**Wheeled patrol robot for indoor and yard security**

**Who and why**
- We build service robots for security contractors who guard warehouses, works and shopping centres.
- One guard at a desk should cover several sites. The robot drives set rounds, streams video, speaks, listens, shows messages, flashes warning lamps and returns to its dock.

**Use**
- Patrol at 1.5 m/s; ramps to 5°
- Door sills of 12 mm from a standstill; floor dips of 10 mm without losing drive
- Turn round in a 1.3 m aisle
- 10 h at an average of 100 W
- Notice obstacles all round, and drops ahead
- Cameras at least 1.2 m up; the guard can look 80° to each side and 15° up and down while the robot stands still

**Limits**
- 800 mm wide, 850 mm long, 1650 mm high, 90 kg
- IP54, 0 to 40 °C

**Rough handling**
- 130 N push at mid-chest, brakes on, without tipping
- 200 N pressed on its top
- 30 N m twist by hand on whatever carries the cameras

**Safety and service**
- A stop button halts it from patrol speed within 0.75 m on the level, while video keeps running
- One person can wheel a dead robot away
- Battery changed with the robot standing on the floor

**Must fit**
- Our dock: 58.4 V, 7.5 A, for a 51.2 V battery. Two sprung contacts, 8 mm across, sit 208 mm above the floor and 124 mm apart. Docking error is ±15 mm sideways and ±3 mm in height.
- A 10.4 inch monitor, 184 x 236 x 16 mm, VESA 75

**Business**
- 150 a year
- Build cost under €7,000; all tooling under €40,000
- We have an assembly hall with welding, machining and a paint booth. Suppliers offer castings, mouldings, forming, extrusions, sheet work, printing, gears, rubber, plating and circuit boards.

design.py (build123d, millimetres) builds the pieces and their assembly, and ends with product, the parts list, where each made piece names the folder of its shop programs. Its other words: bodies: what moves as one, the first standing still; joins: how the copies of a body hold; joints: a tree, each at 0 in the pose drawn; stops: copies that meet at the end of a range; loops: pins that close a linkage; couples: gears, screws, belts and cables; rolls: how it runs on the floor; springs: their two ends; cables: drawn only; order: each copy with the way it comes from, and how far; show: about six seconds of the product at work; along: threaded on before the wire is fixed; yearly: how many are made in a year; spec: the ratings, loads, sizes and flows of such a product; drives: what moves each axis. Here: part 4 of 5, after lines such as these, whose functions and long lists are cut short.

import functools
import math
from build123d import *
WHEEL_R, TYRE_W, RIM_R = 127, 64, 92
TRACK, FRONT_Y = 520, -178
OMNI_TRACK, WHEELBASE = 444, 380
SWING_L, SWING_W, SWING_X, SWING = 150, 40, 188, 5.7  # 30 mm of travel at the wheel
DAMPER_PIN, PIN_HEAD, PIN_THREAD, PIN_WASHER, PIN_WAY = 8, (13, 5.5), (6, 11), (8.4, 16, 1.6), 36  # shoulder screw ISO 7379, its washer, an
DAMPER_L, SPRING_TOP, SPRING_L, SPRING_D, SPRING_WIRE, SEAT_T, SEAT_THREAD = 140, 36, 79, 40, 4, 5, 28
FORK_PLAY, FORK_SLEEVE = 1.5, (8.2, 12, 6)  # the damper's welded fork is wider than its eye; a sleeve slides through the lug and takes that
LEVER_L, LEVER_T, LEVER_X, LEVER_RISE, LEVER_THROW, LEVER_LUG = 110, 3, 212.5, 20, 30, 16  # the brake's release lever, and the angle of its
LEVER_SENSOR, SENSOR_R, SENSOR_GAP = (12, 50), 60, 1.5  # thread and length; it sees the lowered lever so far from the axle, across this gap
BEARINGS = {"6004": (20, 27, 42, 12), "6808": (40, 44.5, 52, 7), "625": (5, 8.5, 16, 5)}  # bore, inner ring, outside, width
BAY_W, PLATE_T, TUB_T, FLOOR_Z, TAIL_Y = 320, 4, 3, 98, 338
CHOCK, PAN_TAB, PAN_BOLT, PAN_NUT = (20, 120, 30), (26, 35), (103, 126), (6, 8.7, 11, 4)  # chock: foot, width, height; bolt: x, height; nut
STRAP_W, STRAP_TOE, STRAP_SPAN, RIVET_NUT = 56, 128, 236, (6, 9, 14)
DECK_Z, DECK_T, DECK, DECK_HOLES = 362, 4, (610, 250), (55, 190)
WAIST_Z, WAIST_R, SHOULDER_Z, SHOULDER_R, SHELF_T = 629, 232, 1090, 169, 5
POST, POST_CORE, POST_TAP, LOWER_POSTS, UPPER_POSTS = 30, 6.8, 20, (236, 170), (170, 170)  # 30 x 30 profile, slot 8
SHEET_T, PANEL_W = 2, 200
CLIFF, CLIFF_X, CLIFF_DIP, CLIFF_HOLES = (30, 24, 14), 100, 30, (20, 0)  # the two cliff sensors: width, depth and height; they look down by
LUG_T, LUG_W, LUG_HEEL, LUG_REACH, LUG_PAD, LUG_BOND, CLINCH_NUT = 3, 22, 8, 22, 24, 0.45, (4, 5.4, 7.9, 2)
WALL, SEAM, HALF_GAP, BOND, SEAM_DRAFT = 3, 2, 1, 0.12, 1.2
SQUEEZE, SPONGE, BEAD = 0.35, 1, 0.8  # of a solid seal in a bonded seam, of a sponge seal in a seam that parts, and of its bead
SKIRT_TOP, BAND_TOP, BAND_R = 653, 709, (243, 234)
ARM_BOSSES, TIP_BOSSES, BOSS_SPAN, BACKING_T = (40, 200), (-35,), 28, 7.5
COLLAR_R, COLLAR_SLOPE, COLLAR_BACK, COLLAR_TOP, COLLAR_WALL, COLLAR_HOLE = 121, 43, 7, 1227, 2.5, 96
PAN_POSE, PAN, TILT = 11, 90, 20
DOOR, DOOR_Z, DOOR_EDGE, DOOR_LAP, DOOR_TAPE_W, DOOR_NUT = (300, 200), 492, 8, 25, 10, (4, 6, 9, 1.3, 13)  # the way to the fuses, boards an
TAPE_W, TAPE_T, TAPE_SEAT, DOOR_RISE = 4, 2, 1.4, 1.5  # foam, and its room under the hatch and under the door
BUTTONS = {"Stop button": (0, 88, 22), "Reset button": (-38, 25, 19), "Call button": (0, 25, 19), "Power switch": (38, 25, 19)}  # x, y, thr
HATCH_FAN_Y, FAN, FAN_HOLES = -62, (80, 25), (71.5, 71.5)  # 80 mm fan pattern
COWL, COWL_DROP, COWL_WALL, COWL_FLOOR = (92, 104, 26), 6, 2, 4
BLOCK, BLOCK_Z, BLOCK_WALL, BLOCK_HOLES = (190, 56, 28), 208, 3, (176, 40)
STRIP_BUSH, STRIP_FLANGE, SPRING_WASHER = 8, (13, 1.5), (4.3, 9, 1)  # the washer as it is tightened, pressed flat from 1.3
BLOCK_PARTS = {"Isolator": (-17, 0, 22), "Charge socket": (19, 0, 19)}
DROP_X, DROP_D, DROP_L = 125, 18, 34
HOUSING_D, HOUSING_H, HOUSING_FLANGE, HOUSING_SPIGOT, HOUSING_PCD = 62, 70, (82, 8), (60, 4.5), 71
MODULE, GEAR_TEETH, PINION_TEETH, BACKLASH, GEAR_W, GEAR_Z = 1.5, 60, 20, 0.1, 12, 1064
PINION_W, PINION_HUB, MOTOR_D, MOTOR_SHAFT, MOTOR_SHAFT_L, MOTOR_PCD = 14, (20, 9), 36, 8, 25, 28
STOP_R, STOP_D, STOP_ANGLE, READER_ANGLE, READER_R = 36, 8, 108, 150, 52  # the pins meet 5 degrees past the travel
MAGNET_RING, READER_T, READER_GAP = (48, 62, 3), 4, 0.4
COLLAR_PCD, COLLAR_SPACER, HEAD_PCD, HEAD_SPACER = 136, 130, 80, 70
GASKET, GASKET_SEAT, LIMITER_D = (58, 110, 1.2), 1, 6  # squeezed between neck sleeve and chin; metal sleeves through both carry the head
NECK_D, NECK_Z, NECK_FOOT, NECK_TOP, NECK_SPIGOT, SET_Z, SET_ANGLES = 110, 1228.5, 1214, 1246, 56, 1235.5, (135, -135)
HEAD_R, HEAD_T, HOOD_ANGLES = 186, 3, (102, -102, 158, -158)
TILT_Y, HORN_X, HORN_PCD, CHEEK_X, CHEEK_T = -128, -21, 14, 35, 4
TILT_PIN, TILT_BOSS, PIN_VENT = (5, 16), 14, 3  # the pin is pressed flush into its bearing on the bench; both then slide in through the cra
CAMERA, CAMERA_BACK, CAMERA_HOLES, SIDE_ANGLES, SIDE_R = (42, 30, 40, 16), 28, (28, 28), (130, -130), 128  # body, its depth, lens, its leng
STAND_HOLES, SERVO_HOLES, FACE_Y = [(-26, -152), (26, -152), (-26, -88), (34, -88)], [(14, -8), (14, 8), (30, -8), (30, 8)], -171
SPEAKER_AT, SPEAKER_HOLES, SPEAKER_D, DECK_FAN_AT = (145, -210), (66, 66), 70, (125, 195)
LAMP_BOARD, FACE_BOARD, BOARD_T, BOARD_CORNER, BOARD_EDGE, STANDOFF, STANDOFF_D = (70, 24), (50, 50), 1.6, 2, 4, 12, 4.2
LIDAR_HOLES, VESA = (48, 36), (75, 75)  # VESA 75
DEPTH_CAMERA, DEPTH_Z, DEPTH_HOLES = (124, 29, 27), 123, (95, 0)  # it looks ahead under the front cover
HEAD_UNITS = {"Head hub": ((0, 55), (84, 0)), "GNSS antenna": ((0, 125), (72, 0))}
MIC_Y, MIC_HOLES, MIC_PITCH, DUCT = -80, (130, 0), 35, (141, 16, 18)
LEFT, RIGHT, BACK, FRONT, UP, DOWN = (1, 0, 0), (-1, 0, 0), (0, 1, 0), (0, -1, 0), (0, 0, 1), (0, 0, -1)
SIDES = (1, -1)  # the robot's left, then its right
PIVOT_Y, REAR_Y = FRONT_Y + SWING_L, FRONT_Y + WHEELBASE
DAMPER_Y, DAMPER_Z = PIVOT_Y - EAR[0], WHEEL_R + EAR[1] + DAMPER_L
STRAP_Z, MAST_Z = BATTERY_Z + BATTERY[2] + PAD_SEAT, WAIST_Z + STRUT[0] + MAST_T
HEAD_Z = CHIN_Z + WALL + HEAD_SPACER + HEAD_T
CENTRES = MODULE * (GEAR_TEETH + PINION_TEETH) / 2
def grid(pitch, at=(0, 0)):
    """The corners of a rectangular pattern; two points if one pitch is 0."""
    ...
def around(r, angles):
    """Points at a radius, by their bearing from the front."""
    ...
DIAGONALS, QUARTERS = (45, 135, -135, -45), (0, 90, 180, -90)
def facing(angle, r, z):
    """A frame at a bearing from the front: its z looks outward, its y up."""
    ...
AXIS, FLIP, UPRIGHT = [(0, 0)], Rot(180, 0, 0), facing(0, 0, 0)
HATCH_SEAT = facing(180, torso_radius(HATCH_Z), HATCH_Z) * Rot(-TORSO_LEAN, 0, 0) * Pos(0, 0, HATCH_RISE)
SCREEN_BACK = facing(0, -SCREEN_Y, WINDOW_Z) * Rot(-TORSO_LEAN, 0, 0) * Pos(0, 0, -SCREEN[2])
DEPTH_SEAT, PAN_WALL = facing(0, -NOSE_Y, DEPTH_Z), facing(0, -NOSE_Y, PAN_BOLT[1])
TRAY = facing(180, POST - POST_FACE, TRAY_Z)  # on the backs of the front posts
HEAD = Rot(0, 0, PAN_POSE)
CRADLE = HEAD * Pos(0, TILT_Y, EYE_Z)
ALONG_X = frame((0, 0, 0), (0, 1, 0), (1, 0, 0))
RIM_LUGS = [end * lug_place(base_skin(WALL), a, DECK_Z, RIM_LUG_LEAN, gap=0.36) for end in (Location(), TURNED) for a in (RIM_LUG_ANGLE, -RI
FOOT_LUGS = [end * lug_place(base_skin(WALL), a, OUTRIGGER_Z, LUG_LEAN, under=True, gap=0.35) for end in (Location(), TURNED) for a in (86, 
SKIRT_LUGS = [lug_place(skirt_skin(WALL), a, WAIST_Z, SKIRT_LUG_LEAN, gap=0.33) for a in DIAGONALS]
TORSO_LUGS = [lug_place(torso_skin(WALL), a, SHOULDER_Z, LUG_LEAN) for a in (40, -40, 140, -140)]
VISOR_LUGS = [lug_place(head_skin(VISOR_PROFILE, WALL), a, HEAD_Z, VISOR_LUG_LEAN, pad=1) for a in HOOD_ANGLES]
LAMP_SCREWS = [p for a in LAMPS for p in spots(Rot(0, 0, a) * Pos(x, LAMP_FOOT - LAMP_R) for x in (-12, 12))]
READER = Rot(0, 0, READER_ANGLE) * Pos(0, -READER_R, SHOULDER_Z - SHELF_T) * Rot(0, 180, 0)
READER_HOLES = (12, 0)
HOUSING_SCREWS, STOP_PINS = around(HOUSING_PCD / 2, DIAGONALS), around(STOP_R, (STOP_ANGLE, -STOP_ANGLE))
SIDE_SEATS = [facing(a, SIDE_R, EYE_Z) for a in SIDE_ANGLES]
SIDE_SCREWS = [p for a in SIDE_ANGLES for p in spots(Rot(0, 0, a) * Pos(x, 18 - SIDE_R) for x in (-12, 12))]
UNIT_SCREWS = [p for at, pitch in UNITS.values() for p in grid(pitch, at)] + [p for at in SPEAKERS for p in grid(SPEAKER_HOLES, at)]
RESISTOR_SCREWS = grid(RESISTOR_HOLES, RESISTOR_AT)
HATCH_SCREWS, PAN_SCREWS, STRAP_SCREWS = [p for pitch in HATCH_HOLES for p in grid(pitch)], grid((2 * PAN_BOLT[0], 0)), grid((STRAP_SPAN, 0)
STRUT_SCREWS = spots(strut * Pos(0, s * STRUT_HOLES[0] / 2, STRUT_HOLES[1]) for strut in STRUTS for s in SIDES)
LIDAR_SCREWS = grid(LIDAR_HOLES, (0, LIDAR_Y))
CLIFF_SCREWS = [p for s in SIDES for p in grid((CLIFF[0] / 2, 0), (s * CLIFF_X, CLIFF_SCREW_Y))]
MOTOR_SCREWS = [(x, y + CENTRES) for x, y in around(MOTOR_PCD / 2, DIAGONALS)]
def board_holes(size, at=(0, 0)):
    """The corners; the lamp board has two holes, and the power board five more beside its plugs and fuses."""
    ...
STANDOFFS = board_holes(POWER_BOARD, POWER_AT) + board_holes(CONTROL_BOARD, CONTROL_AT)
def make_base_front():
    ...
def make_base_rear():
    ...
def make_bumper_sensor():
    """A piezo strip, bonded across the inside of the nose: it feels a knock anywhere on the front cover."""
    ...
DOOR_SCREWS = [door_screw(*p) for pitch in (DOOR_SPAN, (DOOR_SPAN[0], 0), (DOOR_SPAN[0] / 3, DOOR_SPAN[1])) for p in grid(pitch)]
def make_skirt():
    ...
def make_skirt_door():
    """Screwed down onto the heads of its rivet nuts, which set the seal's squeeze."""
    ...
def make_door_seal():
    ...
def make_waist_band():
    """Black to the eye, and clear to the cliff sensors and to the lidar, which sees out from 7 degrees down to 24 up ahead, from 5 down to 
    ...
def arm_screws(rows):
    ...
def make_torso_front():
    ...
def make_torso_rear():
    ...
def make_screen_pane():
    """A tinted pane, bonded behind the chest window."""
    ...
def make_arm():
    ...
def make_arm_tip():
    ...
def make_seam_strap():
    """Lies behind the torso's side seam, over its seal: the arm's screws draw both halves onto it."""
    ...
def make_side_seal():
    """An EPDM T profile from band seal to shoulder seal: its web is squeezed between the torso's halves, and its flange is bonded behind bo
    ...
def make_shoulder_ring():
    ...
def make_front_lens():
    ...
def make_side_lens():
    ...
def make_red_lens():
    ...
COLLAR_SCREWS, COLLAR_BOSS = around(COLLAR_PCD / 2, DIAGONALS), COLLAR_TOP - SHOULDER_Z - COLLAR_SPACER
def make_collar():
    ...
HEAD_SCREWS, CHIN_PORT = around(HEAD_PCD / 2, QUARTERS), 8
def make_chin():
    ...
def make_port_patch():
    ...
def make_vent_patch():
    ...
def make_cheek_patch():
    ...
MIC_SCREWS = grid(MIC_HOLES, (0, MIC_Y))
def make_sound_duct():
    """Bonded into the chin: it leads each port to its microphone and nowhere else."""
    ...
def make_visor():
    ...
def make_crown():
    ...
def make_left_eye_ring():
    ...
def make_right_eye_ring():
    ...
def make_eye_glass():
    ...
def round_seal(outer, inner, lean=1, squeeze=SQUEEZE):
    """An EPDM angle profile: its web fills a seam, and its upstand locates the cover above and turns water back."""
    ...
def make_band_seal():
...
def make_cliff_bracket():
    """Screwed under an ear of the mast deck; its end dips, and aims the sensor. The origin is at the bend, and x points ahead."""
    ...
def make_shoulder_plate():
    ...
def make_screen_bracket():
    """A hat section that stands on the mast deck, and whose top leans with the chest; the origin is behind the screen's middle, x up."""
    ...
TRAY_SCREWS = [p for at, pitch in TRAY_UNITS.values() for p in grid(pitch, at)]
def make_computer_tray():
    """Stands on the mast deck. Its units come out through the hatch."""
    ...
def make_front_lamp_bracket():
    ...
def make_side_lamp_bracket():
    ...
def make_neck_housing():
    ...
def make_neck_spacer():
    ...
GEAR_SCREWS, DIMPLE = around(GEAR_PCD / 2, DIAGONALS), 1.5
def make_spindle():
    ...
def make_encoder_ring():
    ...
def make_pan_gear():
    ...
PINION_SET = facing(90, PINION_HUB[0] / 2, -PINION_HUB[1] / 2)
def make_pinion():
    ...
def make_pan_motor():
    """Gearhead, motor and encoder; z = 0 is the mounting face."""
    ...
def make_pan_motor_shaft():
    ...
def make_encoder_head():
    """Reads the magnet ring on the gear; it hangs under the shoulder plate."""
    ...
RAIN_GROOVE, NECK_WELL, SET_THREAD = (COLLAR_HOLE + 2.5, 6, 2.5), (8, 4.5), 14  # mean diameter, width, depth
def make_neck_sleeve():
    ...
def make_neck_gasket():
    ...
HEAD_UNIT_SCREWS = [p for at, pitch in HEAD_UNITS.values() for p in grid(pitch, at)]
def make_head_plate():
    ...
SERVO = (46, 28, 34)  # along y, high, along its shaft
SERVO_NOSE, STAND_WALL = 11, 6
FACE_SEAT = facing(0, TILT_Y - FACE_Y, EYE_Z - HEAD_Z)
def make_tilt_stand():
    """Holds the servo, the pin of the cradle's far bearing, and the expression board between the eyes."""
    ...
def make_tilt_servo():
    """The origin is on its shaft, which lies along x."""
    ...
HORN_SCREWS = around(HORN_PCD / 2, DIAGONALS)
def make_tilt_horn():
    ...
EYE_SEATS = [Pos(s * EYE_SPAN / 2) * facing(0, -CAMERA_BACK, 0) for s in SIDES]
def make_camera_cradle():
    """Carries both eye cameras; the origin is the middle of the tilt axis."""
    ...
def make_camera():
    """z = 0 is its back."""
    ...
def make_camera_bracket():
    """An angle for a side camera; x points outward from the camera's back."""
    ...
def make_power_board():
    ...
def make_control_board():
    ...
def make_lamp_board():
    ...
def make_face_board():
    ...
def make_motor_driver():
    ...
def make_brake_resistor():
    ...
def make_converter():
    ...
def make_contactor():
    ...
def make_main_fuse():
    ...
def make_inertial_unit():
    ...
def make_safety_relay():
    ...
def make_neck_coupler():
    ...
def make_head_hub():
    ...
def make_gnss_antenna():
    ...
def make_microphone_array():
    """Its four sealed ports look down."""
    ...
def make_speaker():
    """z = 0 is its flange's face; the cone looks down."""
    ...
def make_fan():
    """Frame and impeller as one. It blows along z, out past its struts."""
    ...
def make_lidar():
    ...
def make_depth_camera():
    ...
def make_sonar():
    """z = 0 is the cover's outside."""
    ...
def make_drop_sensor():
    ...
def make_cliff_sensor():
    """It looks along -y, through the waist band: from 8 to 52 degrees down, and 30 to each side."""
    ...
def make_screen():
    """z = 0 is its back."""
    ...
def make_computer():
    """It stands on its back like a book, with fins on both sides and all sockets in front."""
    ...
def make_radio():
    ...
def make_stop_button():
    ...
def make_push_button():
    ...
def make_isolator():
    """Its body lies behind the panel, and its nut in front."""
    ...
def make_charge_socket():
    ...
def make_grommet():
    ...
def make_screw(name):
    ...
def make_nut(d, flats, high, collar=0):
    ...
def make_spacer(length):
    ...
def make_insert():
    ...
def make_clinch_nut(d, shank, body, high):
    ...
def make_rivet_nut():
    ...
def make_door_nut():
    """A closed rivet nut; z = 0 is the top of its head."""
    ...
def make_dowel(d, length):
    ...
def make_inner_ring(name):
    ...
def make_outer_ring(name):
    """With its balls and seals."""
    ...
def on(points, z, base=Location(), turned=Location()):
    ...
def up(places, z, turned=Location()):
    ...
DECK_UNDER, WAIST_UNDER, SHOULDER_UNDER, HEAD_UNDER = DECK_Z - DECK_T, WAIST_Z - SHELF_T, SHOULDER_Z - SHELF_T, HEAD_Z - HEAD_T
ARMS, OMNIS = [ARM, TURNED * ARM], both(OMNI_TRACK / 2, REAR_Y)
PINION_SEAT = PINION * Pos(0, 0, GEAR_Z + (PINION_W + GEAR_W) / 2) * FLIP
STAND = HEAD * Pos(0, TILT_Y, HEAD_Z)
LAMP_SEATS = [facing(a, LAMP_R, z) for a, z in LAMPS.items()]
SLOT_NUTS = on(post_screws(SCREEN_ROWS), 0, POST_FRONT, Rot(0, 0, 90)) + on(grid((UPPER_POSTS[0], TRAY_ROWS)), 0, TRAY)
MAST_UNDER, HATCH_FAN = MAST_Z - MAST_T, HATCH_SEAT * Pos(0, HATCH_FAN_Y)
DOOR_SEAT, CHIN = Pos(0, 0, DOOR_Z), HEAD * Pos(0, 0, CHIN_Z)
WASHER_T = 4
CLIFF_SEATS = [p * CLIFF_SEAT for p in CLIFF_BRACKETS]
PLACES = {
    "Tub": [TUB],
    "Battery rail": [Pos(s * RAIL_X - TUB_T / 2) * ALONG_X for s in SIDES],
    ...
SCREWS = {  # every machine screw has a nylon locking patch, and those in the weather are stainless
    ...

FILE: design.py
    "Unit screw": ("ISO4762 M4x6", on(UNIT_SCREWS, DECK_Z + 2) + on(RESISTOR_SCREWS, DECK_UNDER - 2, turned=FLIP)),
    "Fan screw": ("ISO7380 M4x12", on(grid(FAN_HOLES, DECK_FAN_AT), DECK_UNDER, turned=FLIP)),
    "Cowl screw": ("ISO7380 M4x16", on(grid(FAN_HOLES), SHEET_T + COWL_FLOOR, HATCH_FAN)),
    "Board screw": ("ISO7380 M3x6", on(STANDOFFS, DECK_UNDER + STANDOFF + BOARD_T)),
    "Post screw": ("ISO4762 M8x20", on(grid(LOWER_POSTS), DECK_UNDER, turned=FLIP) + on(grid(UPPER_POSTS), MAST_UNDER, turned=FLIP) + on(grid(LOWER_POSTS), WAIST_Z) + on(grid(UPPER_POSTS), SHOULDER_Z)),
    "Strut screw": ("ISO4762 M5x10", on(STRUT_SCREWS, WAIST_UNDER, turned=FLIP) + on(STRUT_SCREWS, MAST_Z)),
    "Lidar screw": ("ISO4762 M3x10", on(LIDAR_SCREWS, WAIST_UNDER, turned=FLIP)),
    "Cliff bracket screw": ("ISO7380 M4x8", on(CLIFF_SCREWS, MAST_UNDER - SHEET_T, turned=FLIP)),
    "Cliff screw": ("ISO7380 M3x6", [p for seat in CLIFF_SEATS for p in on(grid(CLIFF_HOLES), -SHEET_T, seat, FLIP)]),
    "Slot screw": ("ISO7380 M5x10", up(SLOT_NUTS, SHEET_T)),
    "Screen screw": ("ISO7380 M4x8", on(grid(VESA), -SHEET_T, SCREEN_BACK, FLIP)),
    "Depth screw": ("ISO4762 M4x8", on(grid(DEPTH_HOLES), -TUB_T, DEPTH_SEAT, FLIP)),
    "Tray screw": ("ISO7380 M4x8", on(TRAY_SCREWS, SHEET_T + 2, TRAY)),
    "Housing screw": ("ISO4762 M4x12", on(HOUSING_SCREWS, SHOULDER_Z + HOUSING_FLANGE[1])),
    "Motor screw": ("ISO4762 M3x10", on(MOTOR_SCREWS, SHOULDER_UNDER, turned=FLIP)),
    "Gear screw": ("ISO4762 M3x25", on(GEAR_SCREWS, GEAR_Z, HEAD, FLIP)),
    "Encoder screw": ("ISO4762 M3x8", on(grid(READER_HOLES), READER_T, READER)),
    "Pinion screw": ("ISO4026 M4x6", up([PINION_SEAT * PINION_SET], -1)),
    "Spacer screw": ("ISO4762 M4x12", on(COLLAR_SCREWS, SHOULDER_UNDER, turned=FLIP)),
    "Collar screw": ("ISO7380 M4x12", on(COLLAR_SCREWS, COLLAR_TOP - COLLAR_BOSS + COLLAR_WALL)),
    "Lamp bracket screw": ("ISO4762 M4x10", on(LAMP_SCREWS, SHOULDER_Z + 4)),
    "Lamp screw": ("TAPPING 2.9x9.5", [p for seat in LAMP_SEATS for p in on(board_holes(LAMP_BOARD), BOARD_T, seat)]),
    "Rim screw": ("ISO4762 M4x10", up(RIM_LUGS, -DECK_T, FLIP)),
    "Lug screw": ("ISO4762 M4x8", up(FOOT_LUGS + SKIRT_LUGS + TORSO_LUGS, LUG_T)),
    "Door screw": ("ISO7380 M4x12", [DOOR_SEAT * p for p in up(DOOR_SCREWS, DOOR_RISE + WALL)]),
    "Arm screw": ("TAPPING 3.5x16", [p for arm in ARMS for p in on(arm_screws(ARM_BOSSES + TIP_BOSSES), -BACKING_T, arm, FLIP)]),
    "Hatch screw": ("ISO7380 M4x8", on(HATCH_SCREWS, SHEET_T, HATCH_SEAT)),
    "Sleeve screw": ("ISO4762 M4x20", on(HEAD_SCREWS, NECK_Z + NECK_WELL[1], HEAD, FLIP)),
    "Neck set screw": ("ISO4026 M5x12", [HEAD * facing(a, BEARINGS["6808"][0] / 2 - DIMPLE + 12, SET_Z) for a in SET_ANGLES]),
    "Head plate screw": ("ISO4762 M4x10", on(HEAD_SCREWS, HEAD_Z, HEAD)),
    "Microphone screw": ("TAPPING 2.9x9.5", on(MIC_SCREWS, DUCT[2] + 2, CHIN)),
    "Head unit screw": ("ISO4762 M3x6", on(HEAD_UNIT_SCREWS + SIDE_SCREWS, HEAD_Z + 2, HEAD)),
    "Stand screw": ("ISO4762 M3x8", on(STAND_HOLES, HEAD_Z + 4, HEAD)),
    "Servo screw": ("ISO4762 M3x10", on(SERVO_HOLES, SERVO[2] / 2 + STAND_WALL, CRADLE * ALONG_X)),
    "Horn screw": ("ISO4762 M3x8", on(HORN_SCREWS, HORN_X - 5, CRADLE * ALONG_X, FLIP)),
    "Eye camera screw": ("ISO4762 M3x10", [p for seat in EYE_SEATS for p in on(grid(CAMERA_HOLES), -CHEEK_T, CRADLE * seat, FLIP)]),
    "Side camera screw": ("ISO4762 M3x8", [p for seat in SIDE_SEATS for p in on(grid(CAMERA_HOLES), -SHEET_T, HEAD * seat, FLIP)]),
    "Face screw": ("TAPPING 2.9x9.5", on(board_holes(FACE_BOARD), BOARD_T, STAND * FACE_SEAT)),
    "Visor screw": ("ISO4762 M4x10", up([HEAD * p for p in VISOR_LUGS], -HEAD_T, FLIP)),
}
PLACES |= {name: places for name, (_, places) in SCREWS.items()}


def copies(name, piece):
    return [place * piece for place in PLACES[name]]


def screws(name):
    return copies(name, make_screw(SCREWS[name][0]))


if __name__ == "__main__":
    assembly = Compound(children=[
        *copies("Tub", make_tub()),  # Tub
        *copies("Battery rail", make_battery_rail()),  # Battery rail
        *copies("Side plate", make_side_plate()),  # Side plate
        *copies("Cross tube", make_cross_tube()),  # Cross tube
        *copies("Damper lug", make_damper_lug()),  # Damper lug
        *copies("Outrigger", make_outrigger()),  # Outrigger
        *copies("Cross bar", make_cross_bar()),  # Cross bar
        *copies("Pivot pin", make_pivot_pin()),  # Pivot pin
        *copies("Swing arm", make_swing_arm()),  # Swing arm
        *copies("Bush", make_bush()),  # Bush
        *copies("End washer", sleeve(10.5, 25, WASHER_T)),  # End washer
        *copies("Damper body", make_damper_body()),  # Damper body
        *copies("Damper rod", make_damper_rod()),  # Damper rod
        *copies("Spring", make_spring()),  # Spring
        *copies("Spring seat", make_spring_seat()),  # Spring seat
        *copies("Damper pin", make_damper_pin()),  # Damper pin
        *copies("Damper pin washer", sleeve(*PIN_WASHER)),  # Damper pin washer
        *copies("Damper pin nut", make_nut(6, 10, 5.2, 1.8)),  # Damper pin nut
        *copies("Damper nut", make_nut(8, 13, 6.8, 2.4)),  # Damper nut
        *copies("Fork sleeve", sleeve(*FORK_SLEEVE)),  # Fork sleeve
        *copies("Hub stator", make_hub_stator()),  # Hub stator
        *copies("Hub rotor", make_hub_rotor()),  # Hub rotor
        *copies("Tyre", make_tyre()),  # Tyre
        *copies("Brake lever", make_brake_lever()),  # Brake lever
        *copies("Lever sensor", make_lever_sensor()),  # Lever sensor
        *copies("Lever sensor nut", make_nut(LEVER_SENSOR[0], 17, 3)),  # Lever sensor nut
        *copies("Axle clamp", make_axle_clamp()),  # Axle clamp
        *copies("Stub axle", make_stub_axle()),  # Stub axle
        *copies("Omni hub", make_omni_hub()),  # Omni hub
        *copies("Omni roller", make_omni_roller()),  # Omni roller
        *copies("Wheel bearing inner", make_inner_ring("6004")),  # Wheel bearing inner
        *copies("Wheel bearing outer", make_outer_ring("6004")),  # Wheel bearing outer
        *copies("Bearing spacer", make_bearing_spacer()),  # Bearing spacer
        *copies("Battery chock", make_battery_chock()),  # Battery chock
        *copies("Pan nut", make_clinch_nut(*PAN_NUT)),  # Pan nut
        *copies("Battery pan", make_battery_pan()),  # Battery pan
        *copies("Battery pad", make_battery_pad()),  # Battery pad
        *copies("Battery", make_battery()),  # Battery
        *copies("Battery strap", make_battery_strap()),  # Battery strap
        *copies("Drop sensor", make_drop_sensor()),  # Drop sensor
        *copies("Drop sensor nut", make_nut(DROP_D, 24, 3)),  # Drop sensor nut
        *copies("Charge block", make_charge_block()),  # Charge block
        *copies("Charge strip", make_charge_strip()),  # Charge strip
        *copies("Strip bush", make_strip_bush()),  # Strip bush
        *copies("Strip seal", sleeve(STRIP_BUSH, STRIP_FLANGE[0], TAPE_T)),  # Strip seal
        *copies("Ring terminal", make_ring_terminal()),  # Ring terminal
        *copies("Strip washer", sleeve(*SPRING_WASHER)),  # Strip washer
        *copies("Strip nut", make_nut(4, 7, 3.2)),  # Strip nut
        *copies("Isolator", make_isolator()),  # Isolator
        *copies("Charge socket", make_charge_socket()),  # Charge socket
        *copies("Isolator nut", make_nut(22, 26, 3)),  # Isolator nut
        *copies("Charge socket nut", make_nut(19, 22, 3)),  # Charge socket nut
        *copies("Rivet nut", make_rivet_nut()),  # Rivet nut
        *copies("Base deck", make_base_deck()),  # Base deck
        *copies("Deck seal", make_deck_seal()),  # Deck seal
        *copies("Standoff", sleeve(3, STANDOFF_D, STANDOFF)),  # Standoff
        *copies("Grommet", make_grommet()),  # Grommet
        *copies("Motor driver", make_motor_driver()),  # Motor driver
        *copies("Brake resistor", make_brake_resistor()),  # Brake resistor
        *copies("Converter 24 V", make_converter()),  # Converter 24 V
        *copies("Converter 12 V", make_converter()),  # Converter 12 V
        *copies("Converter 5 V", make_converter()),  # Converter 5 V
        *copies("Contactor", make_contactor()),  # Contactor
        *copies("Main fuse", make_main_fuse()),  # Main fuse
        *copies("Inertial unit", make_inertial_unit()),  # Inertial unit
        *copies("Safety relay", make_safety_relay()),  # Safety relay
        *copies("Speaker", make_speaker()),  # Speaker
        *copies("Fan", make_fan()),  # Fan
        *copies("Power board", make_power_board()),  # Power board
        *copies("Control board", make_control_board()),  # Control board
        *copies("Lower post", make_lower_post()),  # Lower post
        *copies("Waist deck", make_waist_deck()),  # Waist deck
        *copies("Lidar", make_lidar()),  # Lidar
        *copies("Strut", make_strut()),  # Strut
        *copies("Mast deck", make_mast_deck()),  # Mast deck
        *copies("Cliff bracket", make_cliff_bracket()),  # Cliff bracket
        *copies("Cliff sensor", make_cliff_sensor()),  # Cliff sensor
        *copies("Upper post", make_upper_post()),  # Upper post
        *copies("Slot nut", make_slot_nut()),  # Slot nut
        *copies("Screen bracket", make_screen_bracket()),  # Screen bracket
        *copies("Screen", make_screen()),  # Screen
        *copies("Depth camera", make_depth_camera()),  # Depth camera
        *copies("Computer tray", make_computer_tray()),  # Computer tray
        *copies("Tray nut", make_clinch_nut(*CLINCH_NUT)),  # Tray nut
        *copies("Computer", make_computer()),  # Computer
        *copies("Radio", make_radio()),  # Radio
        *copies("Neck coupler", make_neck_coupler()),  # Neck coupler
        *copies("Shoulder plate", make_shoulder_plate()),  # Shoulder plate
        *copies("Stop pin", make_dowel(STOP_D, 12)),  # Stop pin
        *copies("Neck housing", make_neck_housing()),  # Neck housing
        *copies("Neck bearing inner", make_inner_ring("6808")),  # Neck bearing inner
        *copies("Neck bearing outer", make_outer_ring("6808")),  # Neck bearing outer
        *copies("Neck spacer", make_neck_spacer()),  # Neck spacer
        *copies("Spindle", make_spindle()),  # Spindle
        *copies("Pan gear", make_pan_gear()),  # Pan gear
        *copies("Gear pin", make_dowel(STOP_D, 20)),  # Gear pin
        *copies("Encoder ring", make_encoder_ring()),  # Encoder ring
        *copies("Encoder head", make_encoder_head()),  # Encoder head
        *copies("Pan motor", make_pan_motor()),  # Pan motor
        *copies("Pan motor shaft", make_pan_motor_shaft()),  # Pan motor shaft
        *copies("Pinion", make_pinion()),  # Pinion
        *copies("Collar spacer", make_spacer(COLLAR_SPACER)),  # Collar spacer
        *copies("Front lamp bracket", make_front_lamp_bracket()),  # Front lamp bracket
        *copies("Side lamp bracket", make_side_lamp_bracket()),  # Side lamp bracket
        *copies("Lamp board", make_lamp_board()),  # Lamp board
        *copies("Base front", make_base_front()),  # Base front
        *copies("Bumper sensor", make_bumper_sensor()),  # Bumper sensor
        *copies("Base rear", make_base_rear()),  # Base rear
        *copies("Sonar", make_sonar()),  # Sonar
        *copies("Rim lug", make_rim_lug()),  # Rim lug
        *copies("Rim nut", make_clinch_nut(*CLINCH_NUT)),  # Rim nut
        *copies("Shell lug", make_shell_lug()),  # Shell lug
        *copies("Base seal", make_base_seal()),  # Base seal
        *copies("Skirt", make_skirt()),  # Skirt
        *copies("Skirt lug", make_skirt_lug()),  # Skirt lug
        *copies("Door nut", make_door_nut()),  # Door nut
        *copies("Door seal", make_door_seal()),  # Door seal
        *copies("Skirt door", make_skirt_door()),  # Skirt door
        *copies("Skirt seal", round_seal(BAND_R[0], BAND_R[0] - WALL - 0.4)),  # Skirt seal
        *copies("Waist band", make_waist_band()),  # Waist band
        *copies("Band seal", make_band_seal()),  # Band seal
        *copies("Torso front", make_torso_front()),  # Torso front
        *copies("Torso rear", make_torso_rear()),  # Torso rear
        *copies("Screen pane", make_screen_pane()),  # Screen pane
        *copies("Seam strap", make_seam_strap()),  # Seam strap
        *copies("Side seal", make_side_seal()),  # Side seal
        *copies("Arm", make_arm()),  # Arm
        *copies("Arm tip", make_arm_tip()),  # Arm tip
        *copies("Hatch frame", make_hatch_frame()),  # Hatch frame
        *copies("Hatch insert", make_insert()),  # Hatch insert
        *copies("Hatch seal", make_hatch_seal()),  # Hatch seal
        *copies("Hatch", make_hatch()),  # Hatch
        *copies("Rain cowl", make_rain_cowl()),  # Rain cowl
        *copies("Stop button", make_stop_button()),  # Stop button
        *copies("Reset button", make_push_button()),  # Reset button
        *copies("Call button", make_push_button()),  # Call button
        *copies("Power switch", make_push_button()),  # Power switch
        *copies("Stop button nut", make_nut(22, 26, 3)),  # Stop button nut
        *copies("Reset button nut", make_nut(19, 22, 3)),  # Reset button nut
        *copies("Call button nut", make_nut(19, 22, 3)),  # Call button nut
        *copies("Power switch nut", make_nut(19, 22, 3)),  # Power switch nut
        *copies("Shoulder seal", make_shoulder_seal()),  # Shoulder seal
        *copies("Shoulder ring", make_shoulder_ring()),  # Shoulder ring
        *copies("Front lens", make_front_lens()),  # Front lens
        *copies("Side lens", make_side_lens()),  # Side lens
        *copies("Red lens", make_red_lens()),  # Red lens
        *copies("Collar", make_collar()),  # Collar
        *copies("Neck sleeve", make_neck_sleeve()),  # Neck sleeve
        *copies("Neck gasket", make_neck_gasket()),  # Neck gasket
        *copies("Chin", make_chin()),  # Chin
        *copies("Limiter", sleeve(4.2, LIMITER_D, WALL + GASKET_SEAT)),  # Limiter
        *copies("Port patch", make_port_patch()),  # Port patch
        *copies("Vent patch", make_vent_patch()),  # Vent patch
        *copies("Cheek patch", make_cheek_patch()),  # Cheek patch
        *copies("Head spacer", make_spacer(HEAD_SPACER)),  # Head spacer
        *copies("Head plate", make_head_plate()),  # Head plate
        *copies("Sound duct", make_sound_duct()),  # Sound duct
        *copies("Microphone array", make_microphone_array()),  # Microphone array
        *copies("Head hub", make_head_hub()),  # Head hub
        *copies("GNSS antenna", make_gnss_antenna()),  # GNSS antenna
        *copies("Tilt stand", make_tilt_stand()),  # Tilt stand
        *copies("Tilt servo", make_tilt_servo()),  # Tilt servo
        *copies("Tilt horn", make_tilt_horn()),  # Tilt horn
        *copies("Tilt bearing inner", make_inner_ring("625")),  # Tilt bearing inner
        *copies("Tilt bearing outer", make_outer_ring("625")),  # Tilt bearing outer
        *copies("Camera cradle", make_camera_cradle()),  # Camera cradle
        *copies("Tilt pin", make_dowel(*TILT_PIN)),  # Tilt pin
        *copies("Camera", make_camera()),  # Camera
        *copies("Camera bracket", make_camera_bracket()),  # Camera bracket
        *copies("Face board", make_face_board()),  # Face board
        *copies("Chin seal", round_seal(200.5, 197, 0.5, SPONGE)),  # Chin seal
        *copies("Visor", make_visor()),  # Visor
        *copies("Visor lug", make_visor_lug()),  # Visor lug
        *copies("Visor hook", make_visor_hook()),  # Visor hook
        *copies("Clinch nut", make_clinch_nut(*CLINCH_NUT)),  # Clinch nut
        *copies("Left eye ring", make_left_eye_ring()),  # Left eye ring
        *copies("Right eye ring", make_right_eye_ring()),  # Right eye ring
        *copies("Eye glass", make_eye_glass()),  # Eye glass
        *copies("Crown seal", round_seal(173.5, 168, 6)),  # Crown seal
        *copies("Crown", make_crown()),  # Crown
        *screws("Pivot bolt"),  # Pivot bolt
        *screws("Axle bolt"),  # Axle bolt
        *screws("Damper bolt"),  # Damper bolt
        *screws("Clamp screw"),  # Clamp screw
        *screws("Pan screw"),  # Pan screw
        *screws("Strap screw"),  # Strap screw
        *screws("Block screw"),  # Block screw
        *screws("Strip screw"),  # Strip screw
        *screws("Deck screw"),  # Deck screw
        *screws("Unit screw"),  # Unit screw
        *screws("Fan screw"),  # Fan screw
        *screws("Cowl screw"),  # Cowl screw
        *screws("Board screw"),  # Board screw
        *screws("Post screw"),  # Post screw
        *screws("Strut screw"),  # Strut screw
        *screws("Lidar screw"),  # Lidar screw
        *screws("Cliff bracket screw"),  # Cliff bracket screw
        *screws("Cliff screw"),  # Cliff screw
        *screws("Slot screw"),  # Slot screw
        *screws("Screen screw"),  # Screen screw
        *screws("Depth screw"),  # Depth screw
        *screws("Tray screw"),  # Tray screw
        *screws("Housing screw"),  # Housing screw
        *screws("Motor screw"),  # Motor screw
        *screws("Gear screw"),  # Gear screw
        *screws("Encoder screw"),  # Encoder screw
        *screws("Pinion screw"),  # Pinion screw
        *screws("Spacer screw"),  # Spacer screw
        *screws("Collar screw"),  # Collar screw

        *screws("Lamp bracket screw"),  # Lamp bracket screw
        *screws("Lamp screw"),  # Lamp screw
        *screws("Rim screw"),  # Rim screw
        *screws("Lug screw"),  # Lug screw
        *screws("Door screw"),  # Door screw
        *screws("Arm screw"),  # Arm screw
        *screws("Hatch screw"),  # Hatch screw
        *screws("Sleeve screw"),  # Sleeve screw
        *screws("Neck set screw"),  # Neck set screw
        *screws("Head plate screw"),  # Head plate screw
        *screws("Microphone screw"),  # Microphone screw
        *screws("Head unit screw"),  # Head unit screw
        *screws("Stand screw"),  # Stand screw
        *screws("Servo screw"),  # Servo screw
        *screws("Horn screw"),  # Horn screw
        *screws("Eye camera screw"),  # Eye camera screw
        *screws("Side camera screw"),  # Side camera screw
        *screws("Face screw"),  # Face screw
        *screws("Visor screw"),  # Visor screw
    ])


# ---- The product
def each(*names):
    return [f"{name}-{k + 1}" for name in names for k in range(len(PLACES[name]))]


def some(name, first, last):
    return each(name)[first - 1:last]


def side(k, *names):
    """The copies on the left (0) or the right (1)."""
    return [copy for name in names for copy in each(name)[k * len(PLACES[name]) // 2:(k + 1) * len(PLACES[name]) // 2]]


def place_of(copy):
    name, _, k = copy.rpartition("-")
    return PLACES[name][int(k) - 1]


def point(place, x=0, y=0, z=0):
    return [round(v, 4) for v in (place * Pos(x, y, z)).position]


def way(place, x=0, y=0, z=1):
    return [round(v, 6) for v in (place * Pos(x, y, z)).position - place.position]


def put(names, towards=(0, 0, 1), travel=150):
    return [{"put": [names] if isinstance(names, str) else names, "from": list(towards), "travel": travel}]


def fit(names, travel=40, sign=1):
    """Steps that bring copies in along their own z, those that lie parallel together."""
    ways = {}
    for copy in each(names) if isinstance(names, str) else names:
        ways.setdefault(tuple(way(place_of(copy), z=sign)), []).append(copy)
    return [step for towards, batch in ways.items() for step in put(batch, towards, travel)]


def group(name, first, *steps):
    return [{"group": name, "steps": [{"put": [first] if isinstance(first, str) else first}, *(s for part in steps for s in part)]}]


def bond(lugs):
    """Lugs are pressed onto a shell from its inside."""
    return [step for copy in lugs for step in put(copy, way(place_of(copy), -1, 0, 0), 40)]


def made(material, finish):
    return {"material": material, "finish": finish}


def bought(name, finish=None, material=None, grams=None, threads=()):
    return {key: value for key, value in {"bought": name, "finish": finish, "material": material, "grams": grams, "threads": list(threads)}.items() if value}


PITCH = {3: 0.5, 4: 0.7, 5: 0.8, 6: 1, 12: 1, 18: 1, 19: 1, 22: 1, 28: 1}


def thread(points, d, z0, z1, base=Location(), male=False):
    return [{"male": male, "d": d, "pitch": PITCH[d], "from": point(base, x, y, z0), "to": point(base, x, y, z1)} for x, y in points]


WHITE, SATIN, GLOSS, DARK, STEEL, ALU = "#f2f2f4 paint", "#1b1b1f paint", "#0b0b0e plastic", "#2b2c32 plastic", "black paint", "aluminium"
SHEET, PLATE, NYLON = made("aluminium 5052-H32", ALU), made("aluminium 6061-T6", ALU), made("PA12", "black plastic")
TURNED_STEEL, CARD = made("free-cutting steel 11SMnPb30", "zinc steel"), made("FR4", "green plastic")
MADE = {
    **dict.fromkeys(["Tub", "Side plate", "Cross tube", "Damper lug", "Outrigger", "Cross bar", "Battery rail", "Battery strap", "Battery chock", "Battery pan"], made("mild steel S235", STEEL)),
    "Bearing spacer": TURNED_STEEL,
    **dict.fromkeys(["Pivot pin", "Stub axle"], made("stainless steel 303", "stainless steel")),
    **dict.fromkeys(["Axle clamp", "Strut"], made("mild steel S235", "zinc steel")),
    "Swing arm": made("aluminium 6061-T6", "black anodised aluminium"),
    "Spring": made("spring steel", "black paint"),
    "Battery pad": made("foam", "black rubber"),
    "Neck gasket": made("rubber EPDM", "black rubber"),
    "Charge strip": made("copper", "nickel"),
    **dict.fromkeys(["Base deck", "Waist deck", "Mast deck", "Shoulder plate", "Head plate", "Neck housing", "Neck spacer", "Spindle", "Pan gear"], PLATE),
    **dict.fromkeys(["Lower post", "Upper post"], made("aluminium 6063-T6", ALU)),
    **dict.fromkeys(["Screen bracket", "Computer tray", "Camera bracket", "Rim lug", "Shell lug", "Skirt lug", "Visor lug"], SHEET),
    **dict.fromkeys(["Charge block", "Front lamp bracket", "Side lamp bracket", "Seam strap", "Tilt stand", "Camera cradle", "Sound duct", "Visor hook"], NYLON),
    **dict.fromkeys(["Power board", "Control board", "Lamp board", "Face board"], CARD),
    "Pinion": made("brass C360", "brass"),
    **dict.fromkeys(["Base front", "Base rear"], made("ABS", SATIN)),
    **dict.fromkeys(["Skirt", "Skirt door", "Torso front", "Torso rear", "Arm", "Chin", "Crown"], made("ABS", WHITE)),
    "Arm tip": made("ABS", "#1d56ad paint"),
    "Waist band": made("PC", "#26262b plastic"),
    "Screen pane": made("PC", "#0a1236 plastic"),
    **dict.fromkeys(["Hatch frame", "Rain cowl"], made("PA12", WHITE)),
    "Hatch": made("aluminium 5052-H32", WHITE),
    **dict.fromkeys(["Shoulder ring", "Collar"], made("ASA", DARK)),
    **dict.fromkeys(["Front lens", "Side lens"], made("resin", "#27569e plastic")),
    "Red lens": made("resin", "#e8141c plastic"),
    "Neck sleeve": made("aluminium 6061-T6", "grey anodised aluminium"),
    "Visor": made("PC", GLOSS),
    **dict.fromkeys(["Left eye ring", "Right eye ring"], made("resin", "#34353c paint")),
    "Cliff bracket": SHEET,
    "Strip bush": made("brass C360", "nickel"),
}
HUB_MOTOR = "10 inch hub servo motor 48 V 350 W, 8 N m (25 peak), IP65, with 1024 line encoder, 12 N m power-off brake, release lever and tyre"
OMNI, DAMPER = "10 inch double-row omni wheel", "oil damper, 140 mm between eyes"
GEARMOTOR, SERVO_NAME = "DC gear motor 36 mm, 24 V 8 W, 100:1, 1 N m (2 peak), with encoder", "bus servo 12 V, 0.8 N m, with absolute encoder"
SEAL, SPONGE_SEAL = bought("EPDM seam profile, joined to a ring", "black rubber", "rubber EPDM"), bought("EPDM sponge seam profile, joined to a ring", "black rubber", "foam")
BOUGHT = {
    "Hub stator": bought(HUB_MOTOR, "steel", "steel", 2200),
    "Hub rotor": bought(HUB_MOTOR, "#3a3a40 paint", "aluminium", 1400),
    "Tyre": bought(HUB_MOTOR, "black rubber", "rubber", 900),
    "Brake lever": bought(HUB_MOTOR, "zinc steel", "steel", 70),
    "Omni hub": bought(OMNI, "#3a3a40 paint", "aluminium", 1500),
    "Omni roller": bought(OMNI, "black plastic", "polyurethane", 72),
    "Damper body": bought(DAMPER, "black anodised aluminium", "aluminium", 150),
    "Damper rod": bought(DAMPER, "chrome", "steel", 110, thread(AXIS, SEAT_THREAD, *SEAT_SPAN[::-1], male=True)),
    "Spring seat": bought("spring seat ring M28 x 1", "black anodised aluminium", "aluminium", 13, thread(AXIS, SEAT_THREAD, 0, SEAT_T + 2)),
    "Bush": bought("flanged polymer plain bush 20 x 23 x 16.5", "dark grey plastic", "PA6", 3),
    "End washer": bought("washer DIN 7349 M10", "zinc steel", "steel", 13),
    "Damper pin": bought("shoulder screw ISO 7379 8 x 40, M6", "stainless steel", "stainless steel", 23, thread(AXIS, PIN_THREAD[0], -SWING_W, -SWING_W - PIN_THREAD[1], male=True)),
    "Damper pin washer": bought("ISO7089 M8"),
    "Damper pin nut": bought("ISO7040 M6"),
    "Lever sensor": bought("inductive safety sensor M12 x 1, 50 long, range 4 mm, two outputs, IP67, 24 V 0.4 W", "nickel", "brass", 25, thread(AXIS, LEVER_SENSOR[0], 0, -LEVER_SENSOR[1], male=True)),
    "Lever sensor nut": bought("panel nut M12 x 1", "nickel", "brass", 3, thread(AXIS, LEVER_SENSOR[0], 0, 3)),
    "Damper nut": bought("ISO7040 M8"),
    "Fork sleeve": bought("spacer sleeve 8.2 x 12 x 6", "stainless steel", "stainless steel", 3),
    **dict.fromkeys(["Wheel bearing inner", "Wheel bearing outer"], bought("BEARING 6004")),
    **dict.fromkeys(["Tilt bearing inner", "Tilt bearing outer"], bought("BEARING 625")),
    **dict.fromkeys(["Neck bearing inner", "Neck bearing outer"], bought("sealed ball bearing 6808-2RS, 40 x 52 x 7", "steel", "steel", 16)),
    "Battery": bought("sealed LiFePO4 battery 51.2 V 25 Ah, IP67, with protection board, fuse and thermistor", "#1f5fb4 plastic", "ABS", 14000),
    "Strip seal": bought("EPDM sponge washer 8 x 13 x 2", "black rubber", "foam"),
    "Ring terminal": bought("angled ring terminal M4 for 2.5 mm2, tinned", "tin", "copper", 1.5),
    "Strip washer": bought("conical spring washer DIN 6796 M4", "stainless steel", "stainless steel", 0.4),
    "Strip nut": bought("ISO4032 M4"),
    "Isolator": bought("three-pole rotary isolator switch 60 V 40 A", "red plastic", "PA6", 80, thread(AXIS, 22, 3.5, -BLOCK_WALL, male=True)),
    "Charge socket": bought("sealed charging socket 60 V 10 A, with cap", "black plastic", "PA6", 25, thread(AXIS, 19, 0, -14, male=True)),
    "Stop button": bought("latching stop button 22 mm, two break contacts 60 V 3 A", "red plastic", "PA6", 45, thread(AXIS, 22, 0, -14, male=True)),
    **dict.fromkeys(["Reset button", "Call button"], bought("sealed push button 19 mm 24 V 2 A", "stainless steel", "stainless steel", 22, thread(AXIS, 19, 0, -14, male=True))),
    "Power switch": bought("sealed latching switch 19 mm 60 V 1 A", "stainless steel", "stainless steel", 22, thread(AXIS, 19, 0, -14, male=True)),
    **{name + " nut": bought(f"panel nut M{d} x 1", "nickel", "brass", 4 if d > 20 else 3, thread(AXIS, d, 0, 3)) for name, (_, _, d) in (BUTTONS | BLOCK_PARTS).items()},
    "Standoff": bought("STANDOFF M3x12"),
    "Grommet": bought("rubber grommet for a 26 mm hole", "black rubber", "rubber EPDM", 2),
    "Motor driver": bought("dual hub servo driver 24 to 72 V, 2 x 15 A (30 A peak), CAN, with brake chopper, brake outputs and two-channel safe torque off", "black anodised aluminium", "aluminium", 430),
    "Brake resistor": bought("aluminium-housed braking resistor 4.7 ohm 150 W, IP65, with thermostat", ALU, "aluminium", 240),
    "Converter 24 V": bought("DC-DC converter 36 to 75 V in, 24 V 3 A", ALU, "aluminium", 280),
    "Converter 12 V": bought("DC-DC converter 36 to 75 V in, 12 V 10 A", ALU, "aluminium", 280),
    "Converter 5 V": bought("DC-DC converter 36 to 75 V in, 5 V 10 A", ALU, "aluminium", 280),
    "Contactor": bought("sealed DC contactor 50 A, coil 24 V 3 W, with mirror contact", "black plastic", "PA6", 150),
    "Safety relay": bought("two-channel safety relay 24 V 2 W, three pairs of inputs, four outputs 6 A, with monitored reset and feedback loop", "yellow plastic", "PA6", 160),
    "Sonar": bought("sealed ultrasonic range sensor 0.15 to 3 m, 120 x 60 degrees, CAN, 5 V 0.15 W", "black plastic", "PA6", 14),
    "Drop sensor": bought("sealed time-of-flight range sensor M18, 1 m, CAN, 5 V 0.15 W", "black plastic", "PA6", 20, thread(AXIS, DROP_D, 0, -14, male=True)),
    "Cliff sensor": bought("time-of-flight area sensor 940 nm, 60 x 44 degrees, 4 m, CAN, 5 V 0.5 W", "black plastic", "PA6", 15, thread(grid(CLIFF_HOLES), 3, 0, 6)),
    "Bumper sensor": bought("sealed piezo contact strip 540 x 20 with amplifier, 5 V 0.05 W, output high at rest", "black plastic", "PET", 25),
    "Drop sensor nut": bought("panel nut M18 x 1", "nickel", "brass", 5, thread(AXIS, DROP_D, 0, 3)),
    "Main fuse": bought("fuse holder with 30 A 70 V fuse", "black plastic", "PA6", 50),
    "Inertial unit": bought("nine-axis inertial unit 5 V 0.2 W, CAN", "red anodised aluminium", "aluminium", 40),
    "Speaker": bought("waterproof loudspeaker 4 ohm 15 W", "black plastic", "steel", 230),
    "Fan": bought("filter fan 80 mm 24 V 2 W", "black plastic", "PA6", 85, thread(grid(FAN_HOLES), 4, 0, FAN[1])),
    "Lidar": bought("lidar 360 x 59 degrees, 70 m, 12 V 6.5 W", "dark grey paint", "aluminium", 265, thread(grid(LIDAR_HOLES), 3, 0, 7)),
    "Slot nut": bought("spring-ball slot nut M5 for slot 8", "zinc steel", "steel", 8, thread(AXIS, 5, -0.4, -7)),
    "Screen": bought("10.4 inch LCD monitor 12 V 8 W, VESA 75", "#0a1236 plastic", "ABS", 750, thread(grid(VESA), 4, 0, 8)),
    "Depth camera": bought("stereo depth camera IP65, 87 x 58 degrees, USB 5 V 2.5 W", "black anodised aluminium", "aluminium", 130, thread(grid(DEPTH_HOLES), 4, 0, 7)),
    "Computer": bought("fanless computer, 8 cores, 6 TOPS, 8 GB, 128 GB, with audio amplifier, 12 V 20 W", "black anodised aluminium", "aluminium", 900),
    "Radio": bought("5G router with GNSS receiver and two antennas, 12 V 6 W", "dark grey paint", "aluminium", 320),
    "Neck coupler": bought("keyed four-pole cable coupler 30 V 8 A", "black plastic", "PA6", 15),
    "Stop pin": bought("ISO2338 8x12"),
    "Gear pin": bought("ISO2338 8x20"),
    "Tilt pin": bought("ISO2338 5x16"),
    "Encoder ring": bought("magnet ring 48 x 62 x 3 for an absolute encoder", "black plastic", "ferrite", 14),
    "Encoder head": bought("absolute magnetic encoder read head 5 V 0.3 W, 3.3 V signals", "black plastic", "PA6", 6),
    "Pan motor": bought(GEARMOTOR, "steel", "steel", 380, thread(around(MOTOR_PCD / 2, DIAGONALS), 3, 0, 7)),
    "Pan motor shaft": bought(GEARMOTOR, "steel", "steel", 25),
    "Collar spacer": bought("hexagon spacer M4 x 130", ALU, "aluminium", 19, thread(AXIS, 4, 0, 12) + thread(AXIS, 4, COLLAR_SPACER, COLLAR_SPACER - 12)),
    "Head spacer": bought("hexagon spacer M4 x 70", ALU, "aluminium", 10, thread(AXIS, 4, 0, 12) + thread(AXIS, 4, HEAD_SPACER, HEAD_SPACER - 12)),
    "Limiter": bought("spacer sleeve 4.2 x 6 x 4", "stainless steel", "stainless steel", 0.5),
    **dict.fromkeys(["Deck seal", "Skirt seal", "Crown seal"], SEAL),
    **dict.fromkeys(["Base seal", "Band seal", "Shoulder seal", "Chin seal"], SPONGE_SEAL),
    "Side seal": bought("EPDM T profile 12 x 4, with adhesive tape", "black rubber", "rubber EPDM"),
    "Hatch seal": bought("self-adhesive EPDM foam tape 4 x 2", "black rubber", "foam"),
    "Door seal": bought("self-adhesive EPDM foam tape 10 x 2", "black rubber", "foam"),
    **dict.fromkeys(["Port patch", "Vent patch", "Cheek patch"], bought("self-adhesive vent membrane 14 mm", "white plastic", "PET", 0.1) | {"flexible": True}),
    "Hatch insert": bought("INSERT M4x6"),
    "Door nut": bought("closed blind rivet nut M4, flat head, knurled", ALU, "aluminium", 0.8, thread(AXIS, DOOR_NUT[0], -DOOR_NUT[4] / 3, 1 - DOOR_NUT[4])),
    **dict.fromkeys(["Clinch nut", "Rim nut", "Tray nut"], bought("CLINCH M4")),
    "Pan nut": bought("CLINCH M6"),
    "Rivet nut": bought("blind rivet nut M6, thin head, knurled", "zinc steel", "steel", 3.5, thread(AXIS, RIVET_NUT[0], -RIVET_NUT[2] / 2, -RIVET_NUT[2])),
    "Microphone array": bought("linear four-microphone array USB 5 V 0.5 W, with membranes and gasket", "black plastic", "ABS", 30),
    "Head hub": bought("powered USB hub with LED port and separately fed servo port, 12 V 1 W", "dark grey plastic", "ABS", 55),
    "GNSS antenna": bought("active GNSS antenna 3.3 V 0.1 W", "black plastic", "ABS", 90),
    "Tilt servo": bought(SERVO_NAME, "black plastic", "aluminium", 74, thread(SERVO_HOLES, 3, SERVO[2] / 2, SERVO[2] / 2 - 6, ALONG_X)),
    "Tilt horn": bought(SERVO_NAME, ALU, "aluminium", 8, thread(HORN_SCREWS, 3, HORN_X, -SERVO[2] / 2 - 0.3, ALONG_X)),
    "Camera": bought("HD camera USB 5 V 1.5 W, with lens", "#101016 plastic", "aluminium", 110, thread(grid(CAMERA_HOLES), 3, 0, 7)),
    "Eye glass": bought("coated glass window 66 x 2", "clear", "glass", 17),
    **{name: bought(size) for name, (size, _) in SCREWS.items()},
}

EYE_CAMERAS, SIDE_CAMERAS = some("Camera", 1, 2), some("Camera", 3, 4)
bodies = {
    "frame": [],
    "head": each("Spindle", "Pan gear", "Gear pin", "Gear screw", "Encoder ring", "Neck bearing inner", "Neck spacer", "Neck sleeve", "Neck gasket", "Sleeve screw", "Neck set screw", "Chin", "Head spacer", "Head plate",
                 "Head plate screw", "Limiter", "Port patch", "Vent patch", "Cheek patch", "Sound duct", "Microphone array", "Microphone screw", *HEAD_UNITS, "Head unit screw",
                 "Tilt stand", "Stand screw", "Tilt servo", "Servo screw", "Tilt pin", "Tilt bearing inner",
                 "Camera bracket", "Side camera screw", "Face board", "Face screw", "Chin seal", "Visor", "Visor lug", "Visor hook", "Clinch nut", "Visor screw", "Left eye ring", "Right eye ring",
                 "Eye glass", "Crown seal", "Crown") + SIDE_CAMERAS,
    "pinion": each("Pan motor shaft", "Pinion", "Pinion screw"),
    "cradle": each("Tilt horn", "Horn screw", "Camera cradle", "Tilt bearing outer", "Eye camera screw") + EYE_CAMERAS,
}
joints = [
    {"name": "head pan", "type": "hinge", "on": "frame", "moves": "head", "at": [0, 0, SHOULDER_Z + HOUSING_H / 2], "axis": [0, 0, 1], "range": [-PAN - PAN_POSE, PAN - PAN_POSE]},
    {"name": "pan motor", "type": "hinge", "on": "frame", "moves": "pinion", "at": [0, CENTRES, SHOULDER_Z], "axis": [0, 0, 1]},
    {"name": "camera tilt", "type": "hinge", "on": "head", "moves": "cradle", "at": point(CRADLE), "axis": way(CRADLE, 1, 0, 0), "range": [-TILT, TILT]},
]
# Pan: 1 N m at 30 rpm, through 60:20. The bridge limits the motor to 0.7 A, the gearhead's 2 N m peak; a hand turns the head back through the gearhead, as far as the stop pins.
# Wheels: direct drive, 150 rpm for 2 m/s. The rated slope is 5 degrees, which asks 5 N m of each motor. A 50 mm step is climbed square at 1 m/s; from rest the rear wheels take 12 mm only with a friction of 0.68 at the driven tyres, still to be tested.
# The driver limits braking to 2.5 m/s2, half of what would tip the robot; the brakes alone give 2.4, and hold it on the rated slope.
# The cliff sensors see the floor from 0.4 m ahead of the nose. The robot stops before a drop over 50 mm, and goes down one over 15 mm at 0.4 m/s:
# a stop at the worst moment then pitches it by 16 degrees, of the 36 at which it would fall. Standing, the drives give way to a push of 90 N, before an axle lifts.
drives = [
    {"joint": "head pan", "by": ["Pan motor-1", "Pan motor shaft-1"], "rated": 2, "peak": 5, "speed": 60},
    {"joint": "camera tilt", "by": ["Tilt servo-1", "Tilt horn-1"], "rated": 0.5, "peak": 0.8, "speed": 30},
]
loops, springs, stops, joins = [], [], [], []
order = [{"put": ["Tub-1"]}] + fit(some("Pan nut", 1, 2)) + put(each("Battery rail"))
order += put("Side plate-1", LEFT) + put("Side plate-2", RIGHT) + put(each("Cross bar"), LEFT, 340) + put(each("Cross tube")) + put(each("Damper lug"), DOWN, 60)
order += put("Outrigger-1", LEFT) + put("Outrigger-2", RIGHT)
order += fit("Rivet nut") + fit("Depth camera") + fit("Depth screw") + fit("Drop sensor", 50) + fit("Drop sensor nut", 45)

for k, (hand, s) in enumerate(zip(("left", "right"), SIDES)):
    n, out, x = k + 1, (s, 0, 0), s * SWING_X
    rings = [[f"Wheel bearing {ring}-{2 * k + i}" for ring in ("inner", "outer")] for i in (1, 2)]
    bodies |= {
        f"{hand} swing arm": side(k, "Swing arm", "Bush", "Damper pin", "Damper pin washer", "Damper pin nut", "Lever sensor", "Lever sensor nut", "Hub stator", "Axle clamp", "Clamp screw"),
        f"{hand} wheel": side(k, "Hub rotor", "Tyre"),
        f"{hand} brake lever": side(k, "Brake lever"),
        f"{hand} damper": side(k, "Damper body"),
        f"{hand} damper rod": side(k, "Damper rod", "Spring seat"),
        f"{hand} omni": side(k, "Omni hub", "Omni roller", "Wheel bearing outer"),  # each roller turns freely on its pin, and is listed with its hub
    }
    joints += [
        {"name": f"{hand} suspension", "type": "hinge", "on": "frame", "moves": f"{hand} swing arm", "at": [x, PIVOT_Y, WHEEL_R], "axis": [-1, 0, 0], "range": [-SWING, SWING]},
        {"name": f"{hand} wheel", "type": "hinge", "on": f"{hand} swing arm", "moves": f"{hand} wheel", "at": [s * TRACK / 2, FRONT_Y, WHEEL_R], "axis": [1, 0, 0]},
        {"name": f"{hand} brake release", "type": "hinge", "on": f"{hand} swing arm", "moves": f"{hand} brake lever", "at": [s * LEVER_X, FRONT_Y, WHEEL_R], "axis": [-1, 0, 0], "range": [0, LEVER_THROW],
         "holds_by": side(k, "Brake lever", "Hub stator")},
        {"name": f"{hand} damper eye", "type": "hinge", "on": "frame", "moves": f"{hand} damper", "at": [x, DAMPER_Y, DAMPER_Z], "axis": [1, 0, 0], "range": [-2, 2]},
        {"name": f"{hand} damper stroke", "type": "slide", "on": f"{hand} damper", "moves": f"{hand} damper rod", "at": [x, DAMPER_Y, DAMPER_Z + PISTON[0]], "axis": [0, 0, -1], "range": list(STROKE)},
        {"name": f"{hand} omni", "type": "hinge", "on": "frame", "moves": f"{hand} omni", "at": [s * OMNI_TRACK / 2, REAR_Y, WHEEL_R], "axis": [1, 0, 0]},
    ]
    drives += [{"joint": f"{hand} wheel", "by": side(k, "Hub stator", "Hub rotor"), "rated": 8, "peak": 25, "speed": 900, "brake": True}]
    loops += [{"between": [f"{hand} damper rod", f"{hand} swing arm"], "at": [x, DAMPER_Y, DAMPER_Z - DAMPER_L], "axis": [1, 0, 0]}]
    springs += [{"copy": f"Spring-{n}", "from": [f"{hand} damper", [x, DAMPER_Y, DAMPER_Z - SPRING_TOP]], "to": [f"{hand} damper rod", [x, DAMPER_Y, DAMPER_Z - SPRING_TOP - SPRING_L]]}]
    stops += [{"joint": f"{hand} suspension", "at": end, "between": side(k, "Damper rod", "Damper body")} for end in (-SWING, SWING)]  # on rubber buffers inside the damper
    joins += [[f"Side plate-{n}", other, "weld"] for other in ("Tub-1", *each("Cross tube", "Cross bar"), f"Outrigger-{n}")] + [[f"Damper lug-{n}", "Cross tube-1", "weld"]]  # MIG, in a fixture
    joins += [[copy, f"Swing arm-{n}", "press"] for copy in side(k, "Bush")] + [[copy, f"Omni hub-{n}", "press"] for copy in side(k, "Wheel bearing outer")]
    order += fit([f"Pivot pin-{n}", f"Stub axle-{n}"])
    order += group(f"{hand} arm", f"Swing arm-{n}", fit(side(k, "Bush")), fit([f"Lever sensor-{n}"], 50, -1), fit(side(k, "Lever sensor nut"), 30))
    order += put(f"@{hand} arm", out, 70) + fit([f"End washer-{n}"]) + fit([f"Pivot bolt-{n}"], 90)
    order += group(f"{hand} strut", side(k, "Damper body", "Damper rod"), put(f"Spring-{n}", (0, 0, -1), 120), put(f"Spring seat-{n}", (0, 0, -1), 50))
    order += [{"put": [f"@{hand} strut"], "path": [[0, -50, 0], [s * 100, 0, 0]]}]
    order += fit([f"Damper pin washer-{n}"], 20) + fit([f"Damper pin-{n}"], 65) + fit([f"Damper pin nut-{n}"], 20)
    order += fit([f"Fork sleeve-{n}"], 15) + fit([f"Damper bolt-{n}"], 80) + fit([f"Damper nut-{n}"], 25)
    order += put(side(k, "Hub stator", "Hub rotor", "Tyre", "Brake lever"), out, 100) + put(f"Axle clamp-{n}", (0, 0, -1), 30) + fit(side(k, "Clamp screw"), 50)
    order += group(f"{hand} omni wheel", side(k, "Omni hub", "Omni roller"), put(rings[0], (-s, 0, 0), 40), put(f"Bearing spacer-{n}", out, 60), put(rings[1], out, 40))
    order += put(f"@{hand} omni wheel", out, 110) + fit([f"End washer-{n + 2}"]) + fit([f"Axle bolt-{n}"], 130)

joins += [[copy, host, "weld"] for name, host in (("Battery rail", "Tub-1"), ("Battery chock", "Battery pan-1")) for copy in each(name)]
joins += [[copy, f"Cross tube-{1 + (place_of(copy).position.Y > 0)}", "crimp"] for copy in each("Rivet nut")]
joins += [["Battery pad-1", "Battery strap-1", "glue"], ["Gear pin-1", "Pan gear-1", "press"], ["Encoder ring-1", "Pan gear-1", "glue"],
          ["Deck seal-1", "Base deck-1", "glue"], ["Tilt bearing outer-1", "Camera cradle-1", "glue"], ["Tilt pin-1", "Tilt stand-1", "glue"], ["Tilt pin-1", "Tilt bearing inner-1", "press"]]
joins += [[copy, host, "press"] for name, host in (("Standoff", "Base deck-1"), ("Stop pin", "Shoulder plate-1"), ("Neck bearing outer", "Neck housing-1"), ("Tray nut", "Computer tray-1")) for copy in each(name)]
joins += [[copy, host, "press"] for copy, host in zip(each("Pan nut"), ["Tub-1"] * 2 + ["Battery pan-1"] * 2)]
joins += [[copy, "Skirt-1", "crimp"] for copy in each("Door nut")]  # rivet nuts, here and in the tubes, are upset
joins += [[copy, "Hatch frame-1", "press"] for copy in each("Hatch insert")]  # knurled, and melted in
joins += [[copy, "Base deck-1", "snap"] for copy in each("Grommet")]
joins += [[nut, angle, "press"] for nut, angle in zip(each("Clinch nut", "Rim nut"), each("Visor lug", "Rim lug"))]  # these, the pan and tray nuts and the standoffs are clinched
# Lugs and frames are bonded with methacrylate, panes and lenses with polyurethane, in which the arms and seam straps are bedded too; seals and membranes have their own tape.
# All lugs are bonded on the bench, in jigs that stand for the frame and hold each cover by its rim. So the skirt lands on the waist deck, and the torso on the shoulder plate,
# at its height and level, and the screws in its four radial slots centre it.
TORSO_SIDES = each("Side seal", "Seam strap", "Arm", "Arm tip")
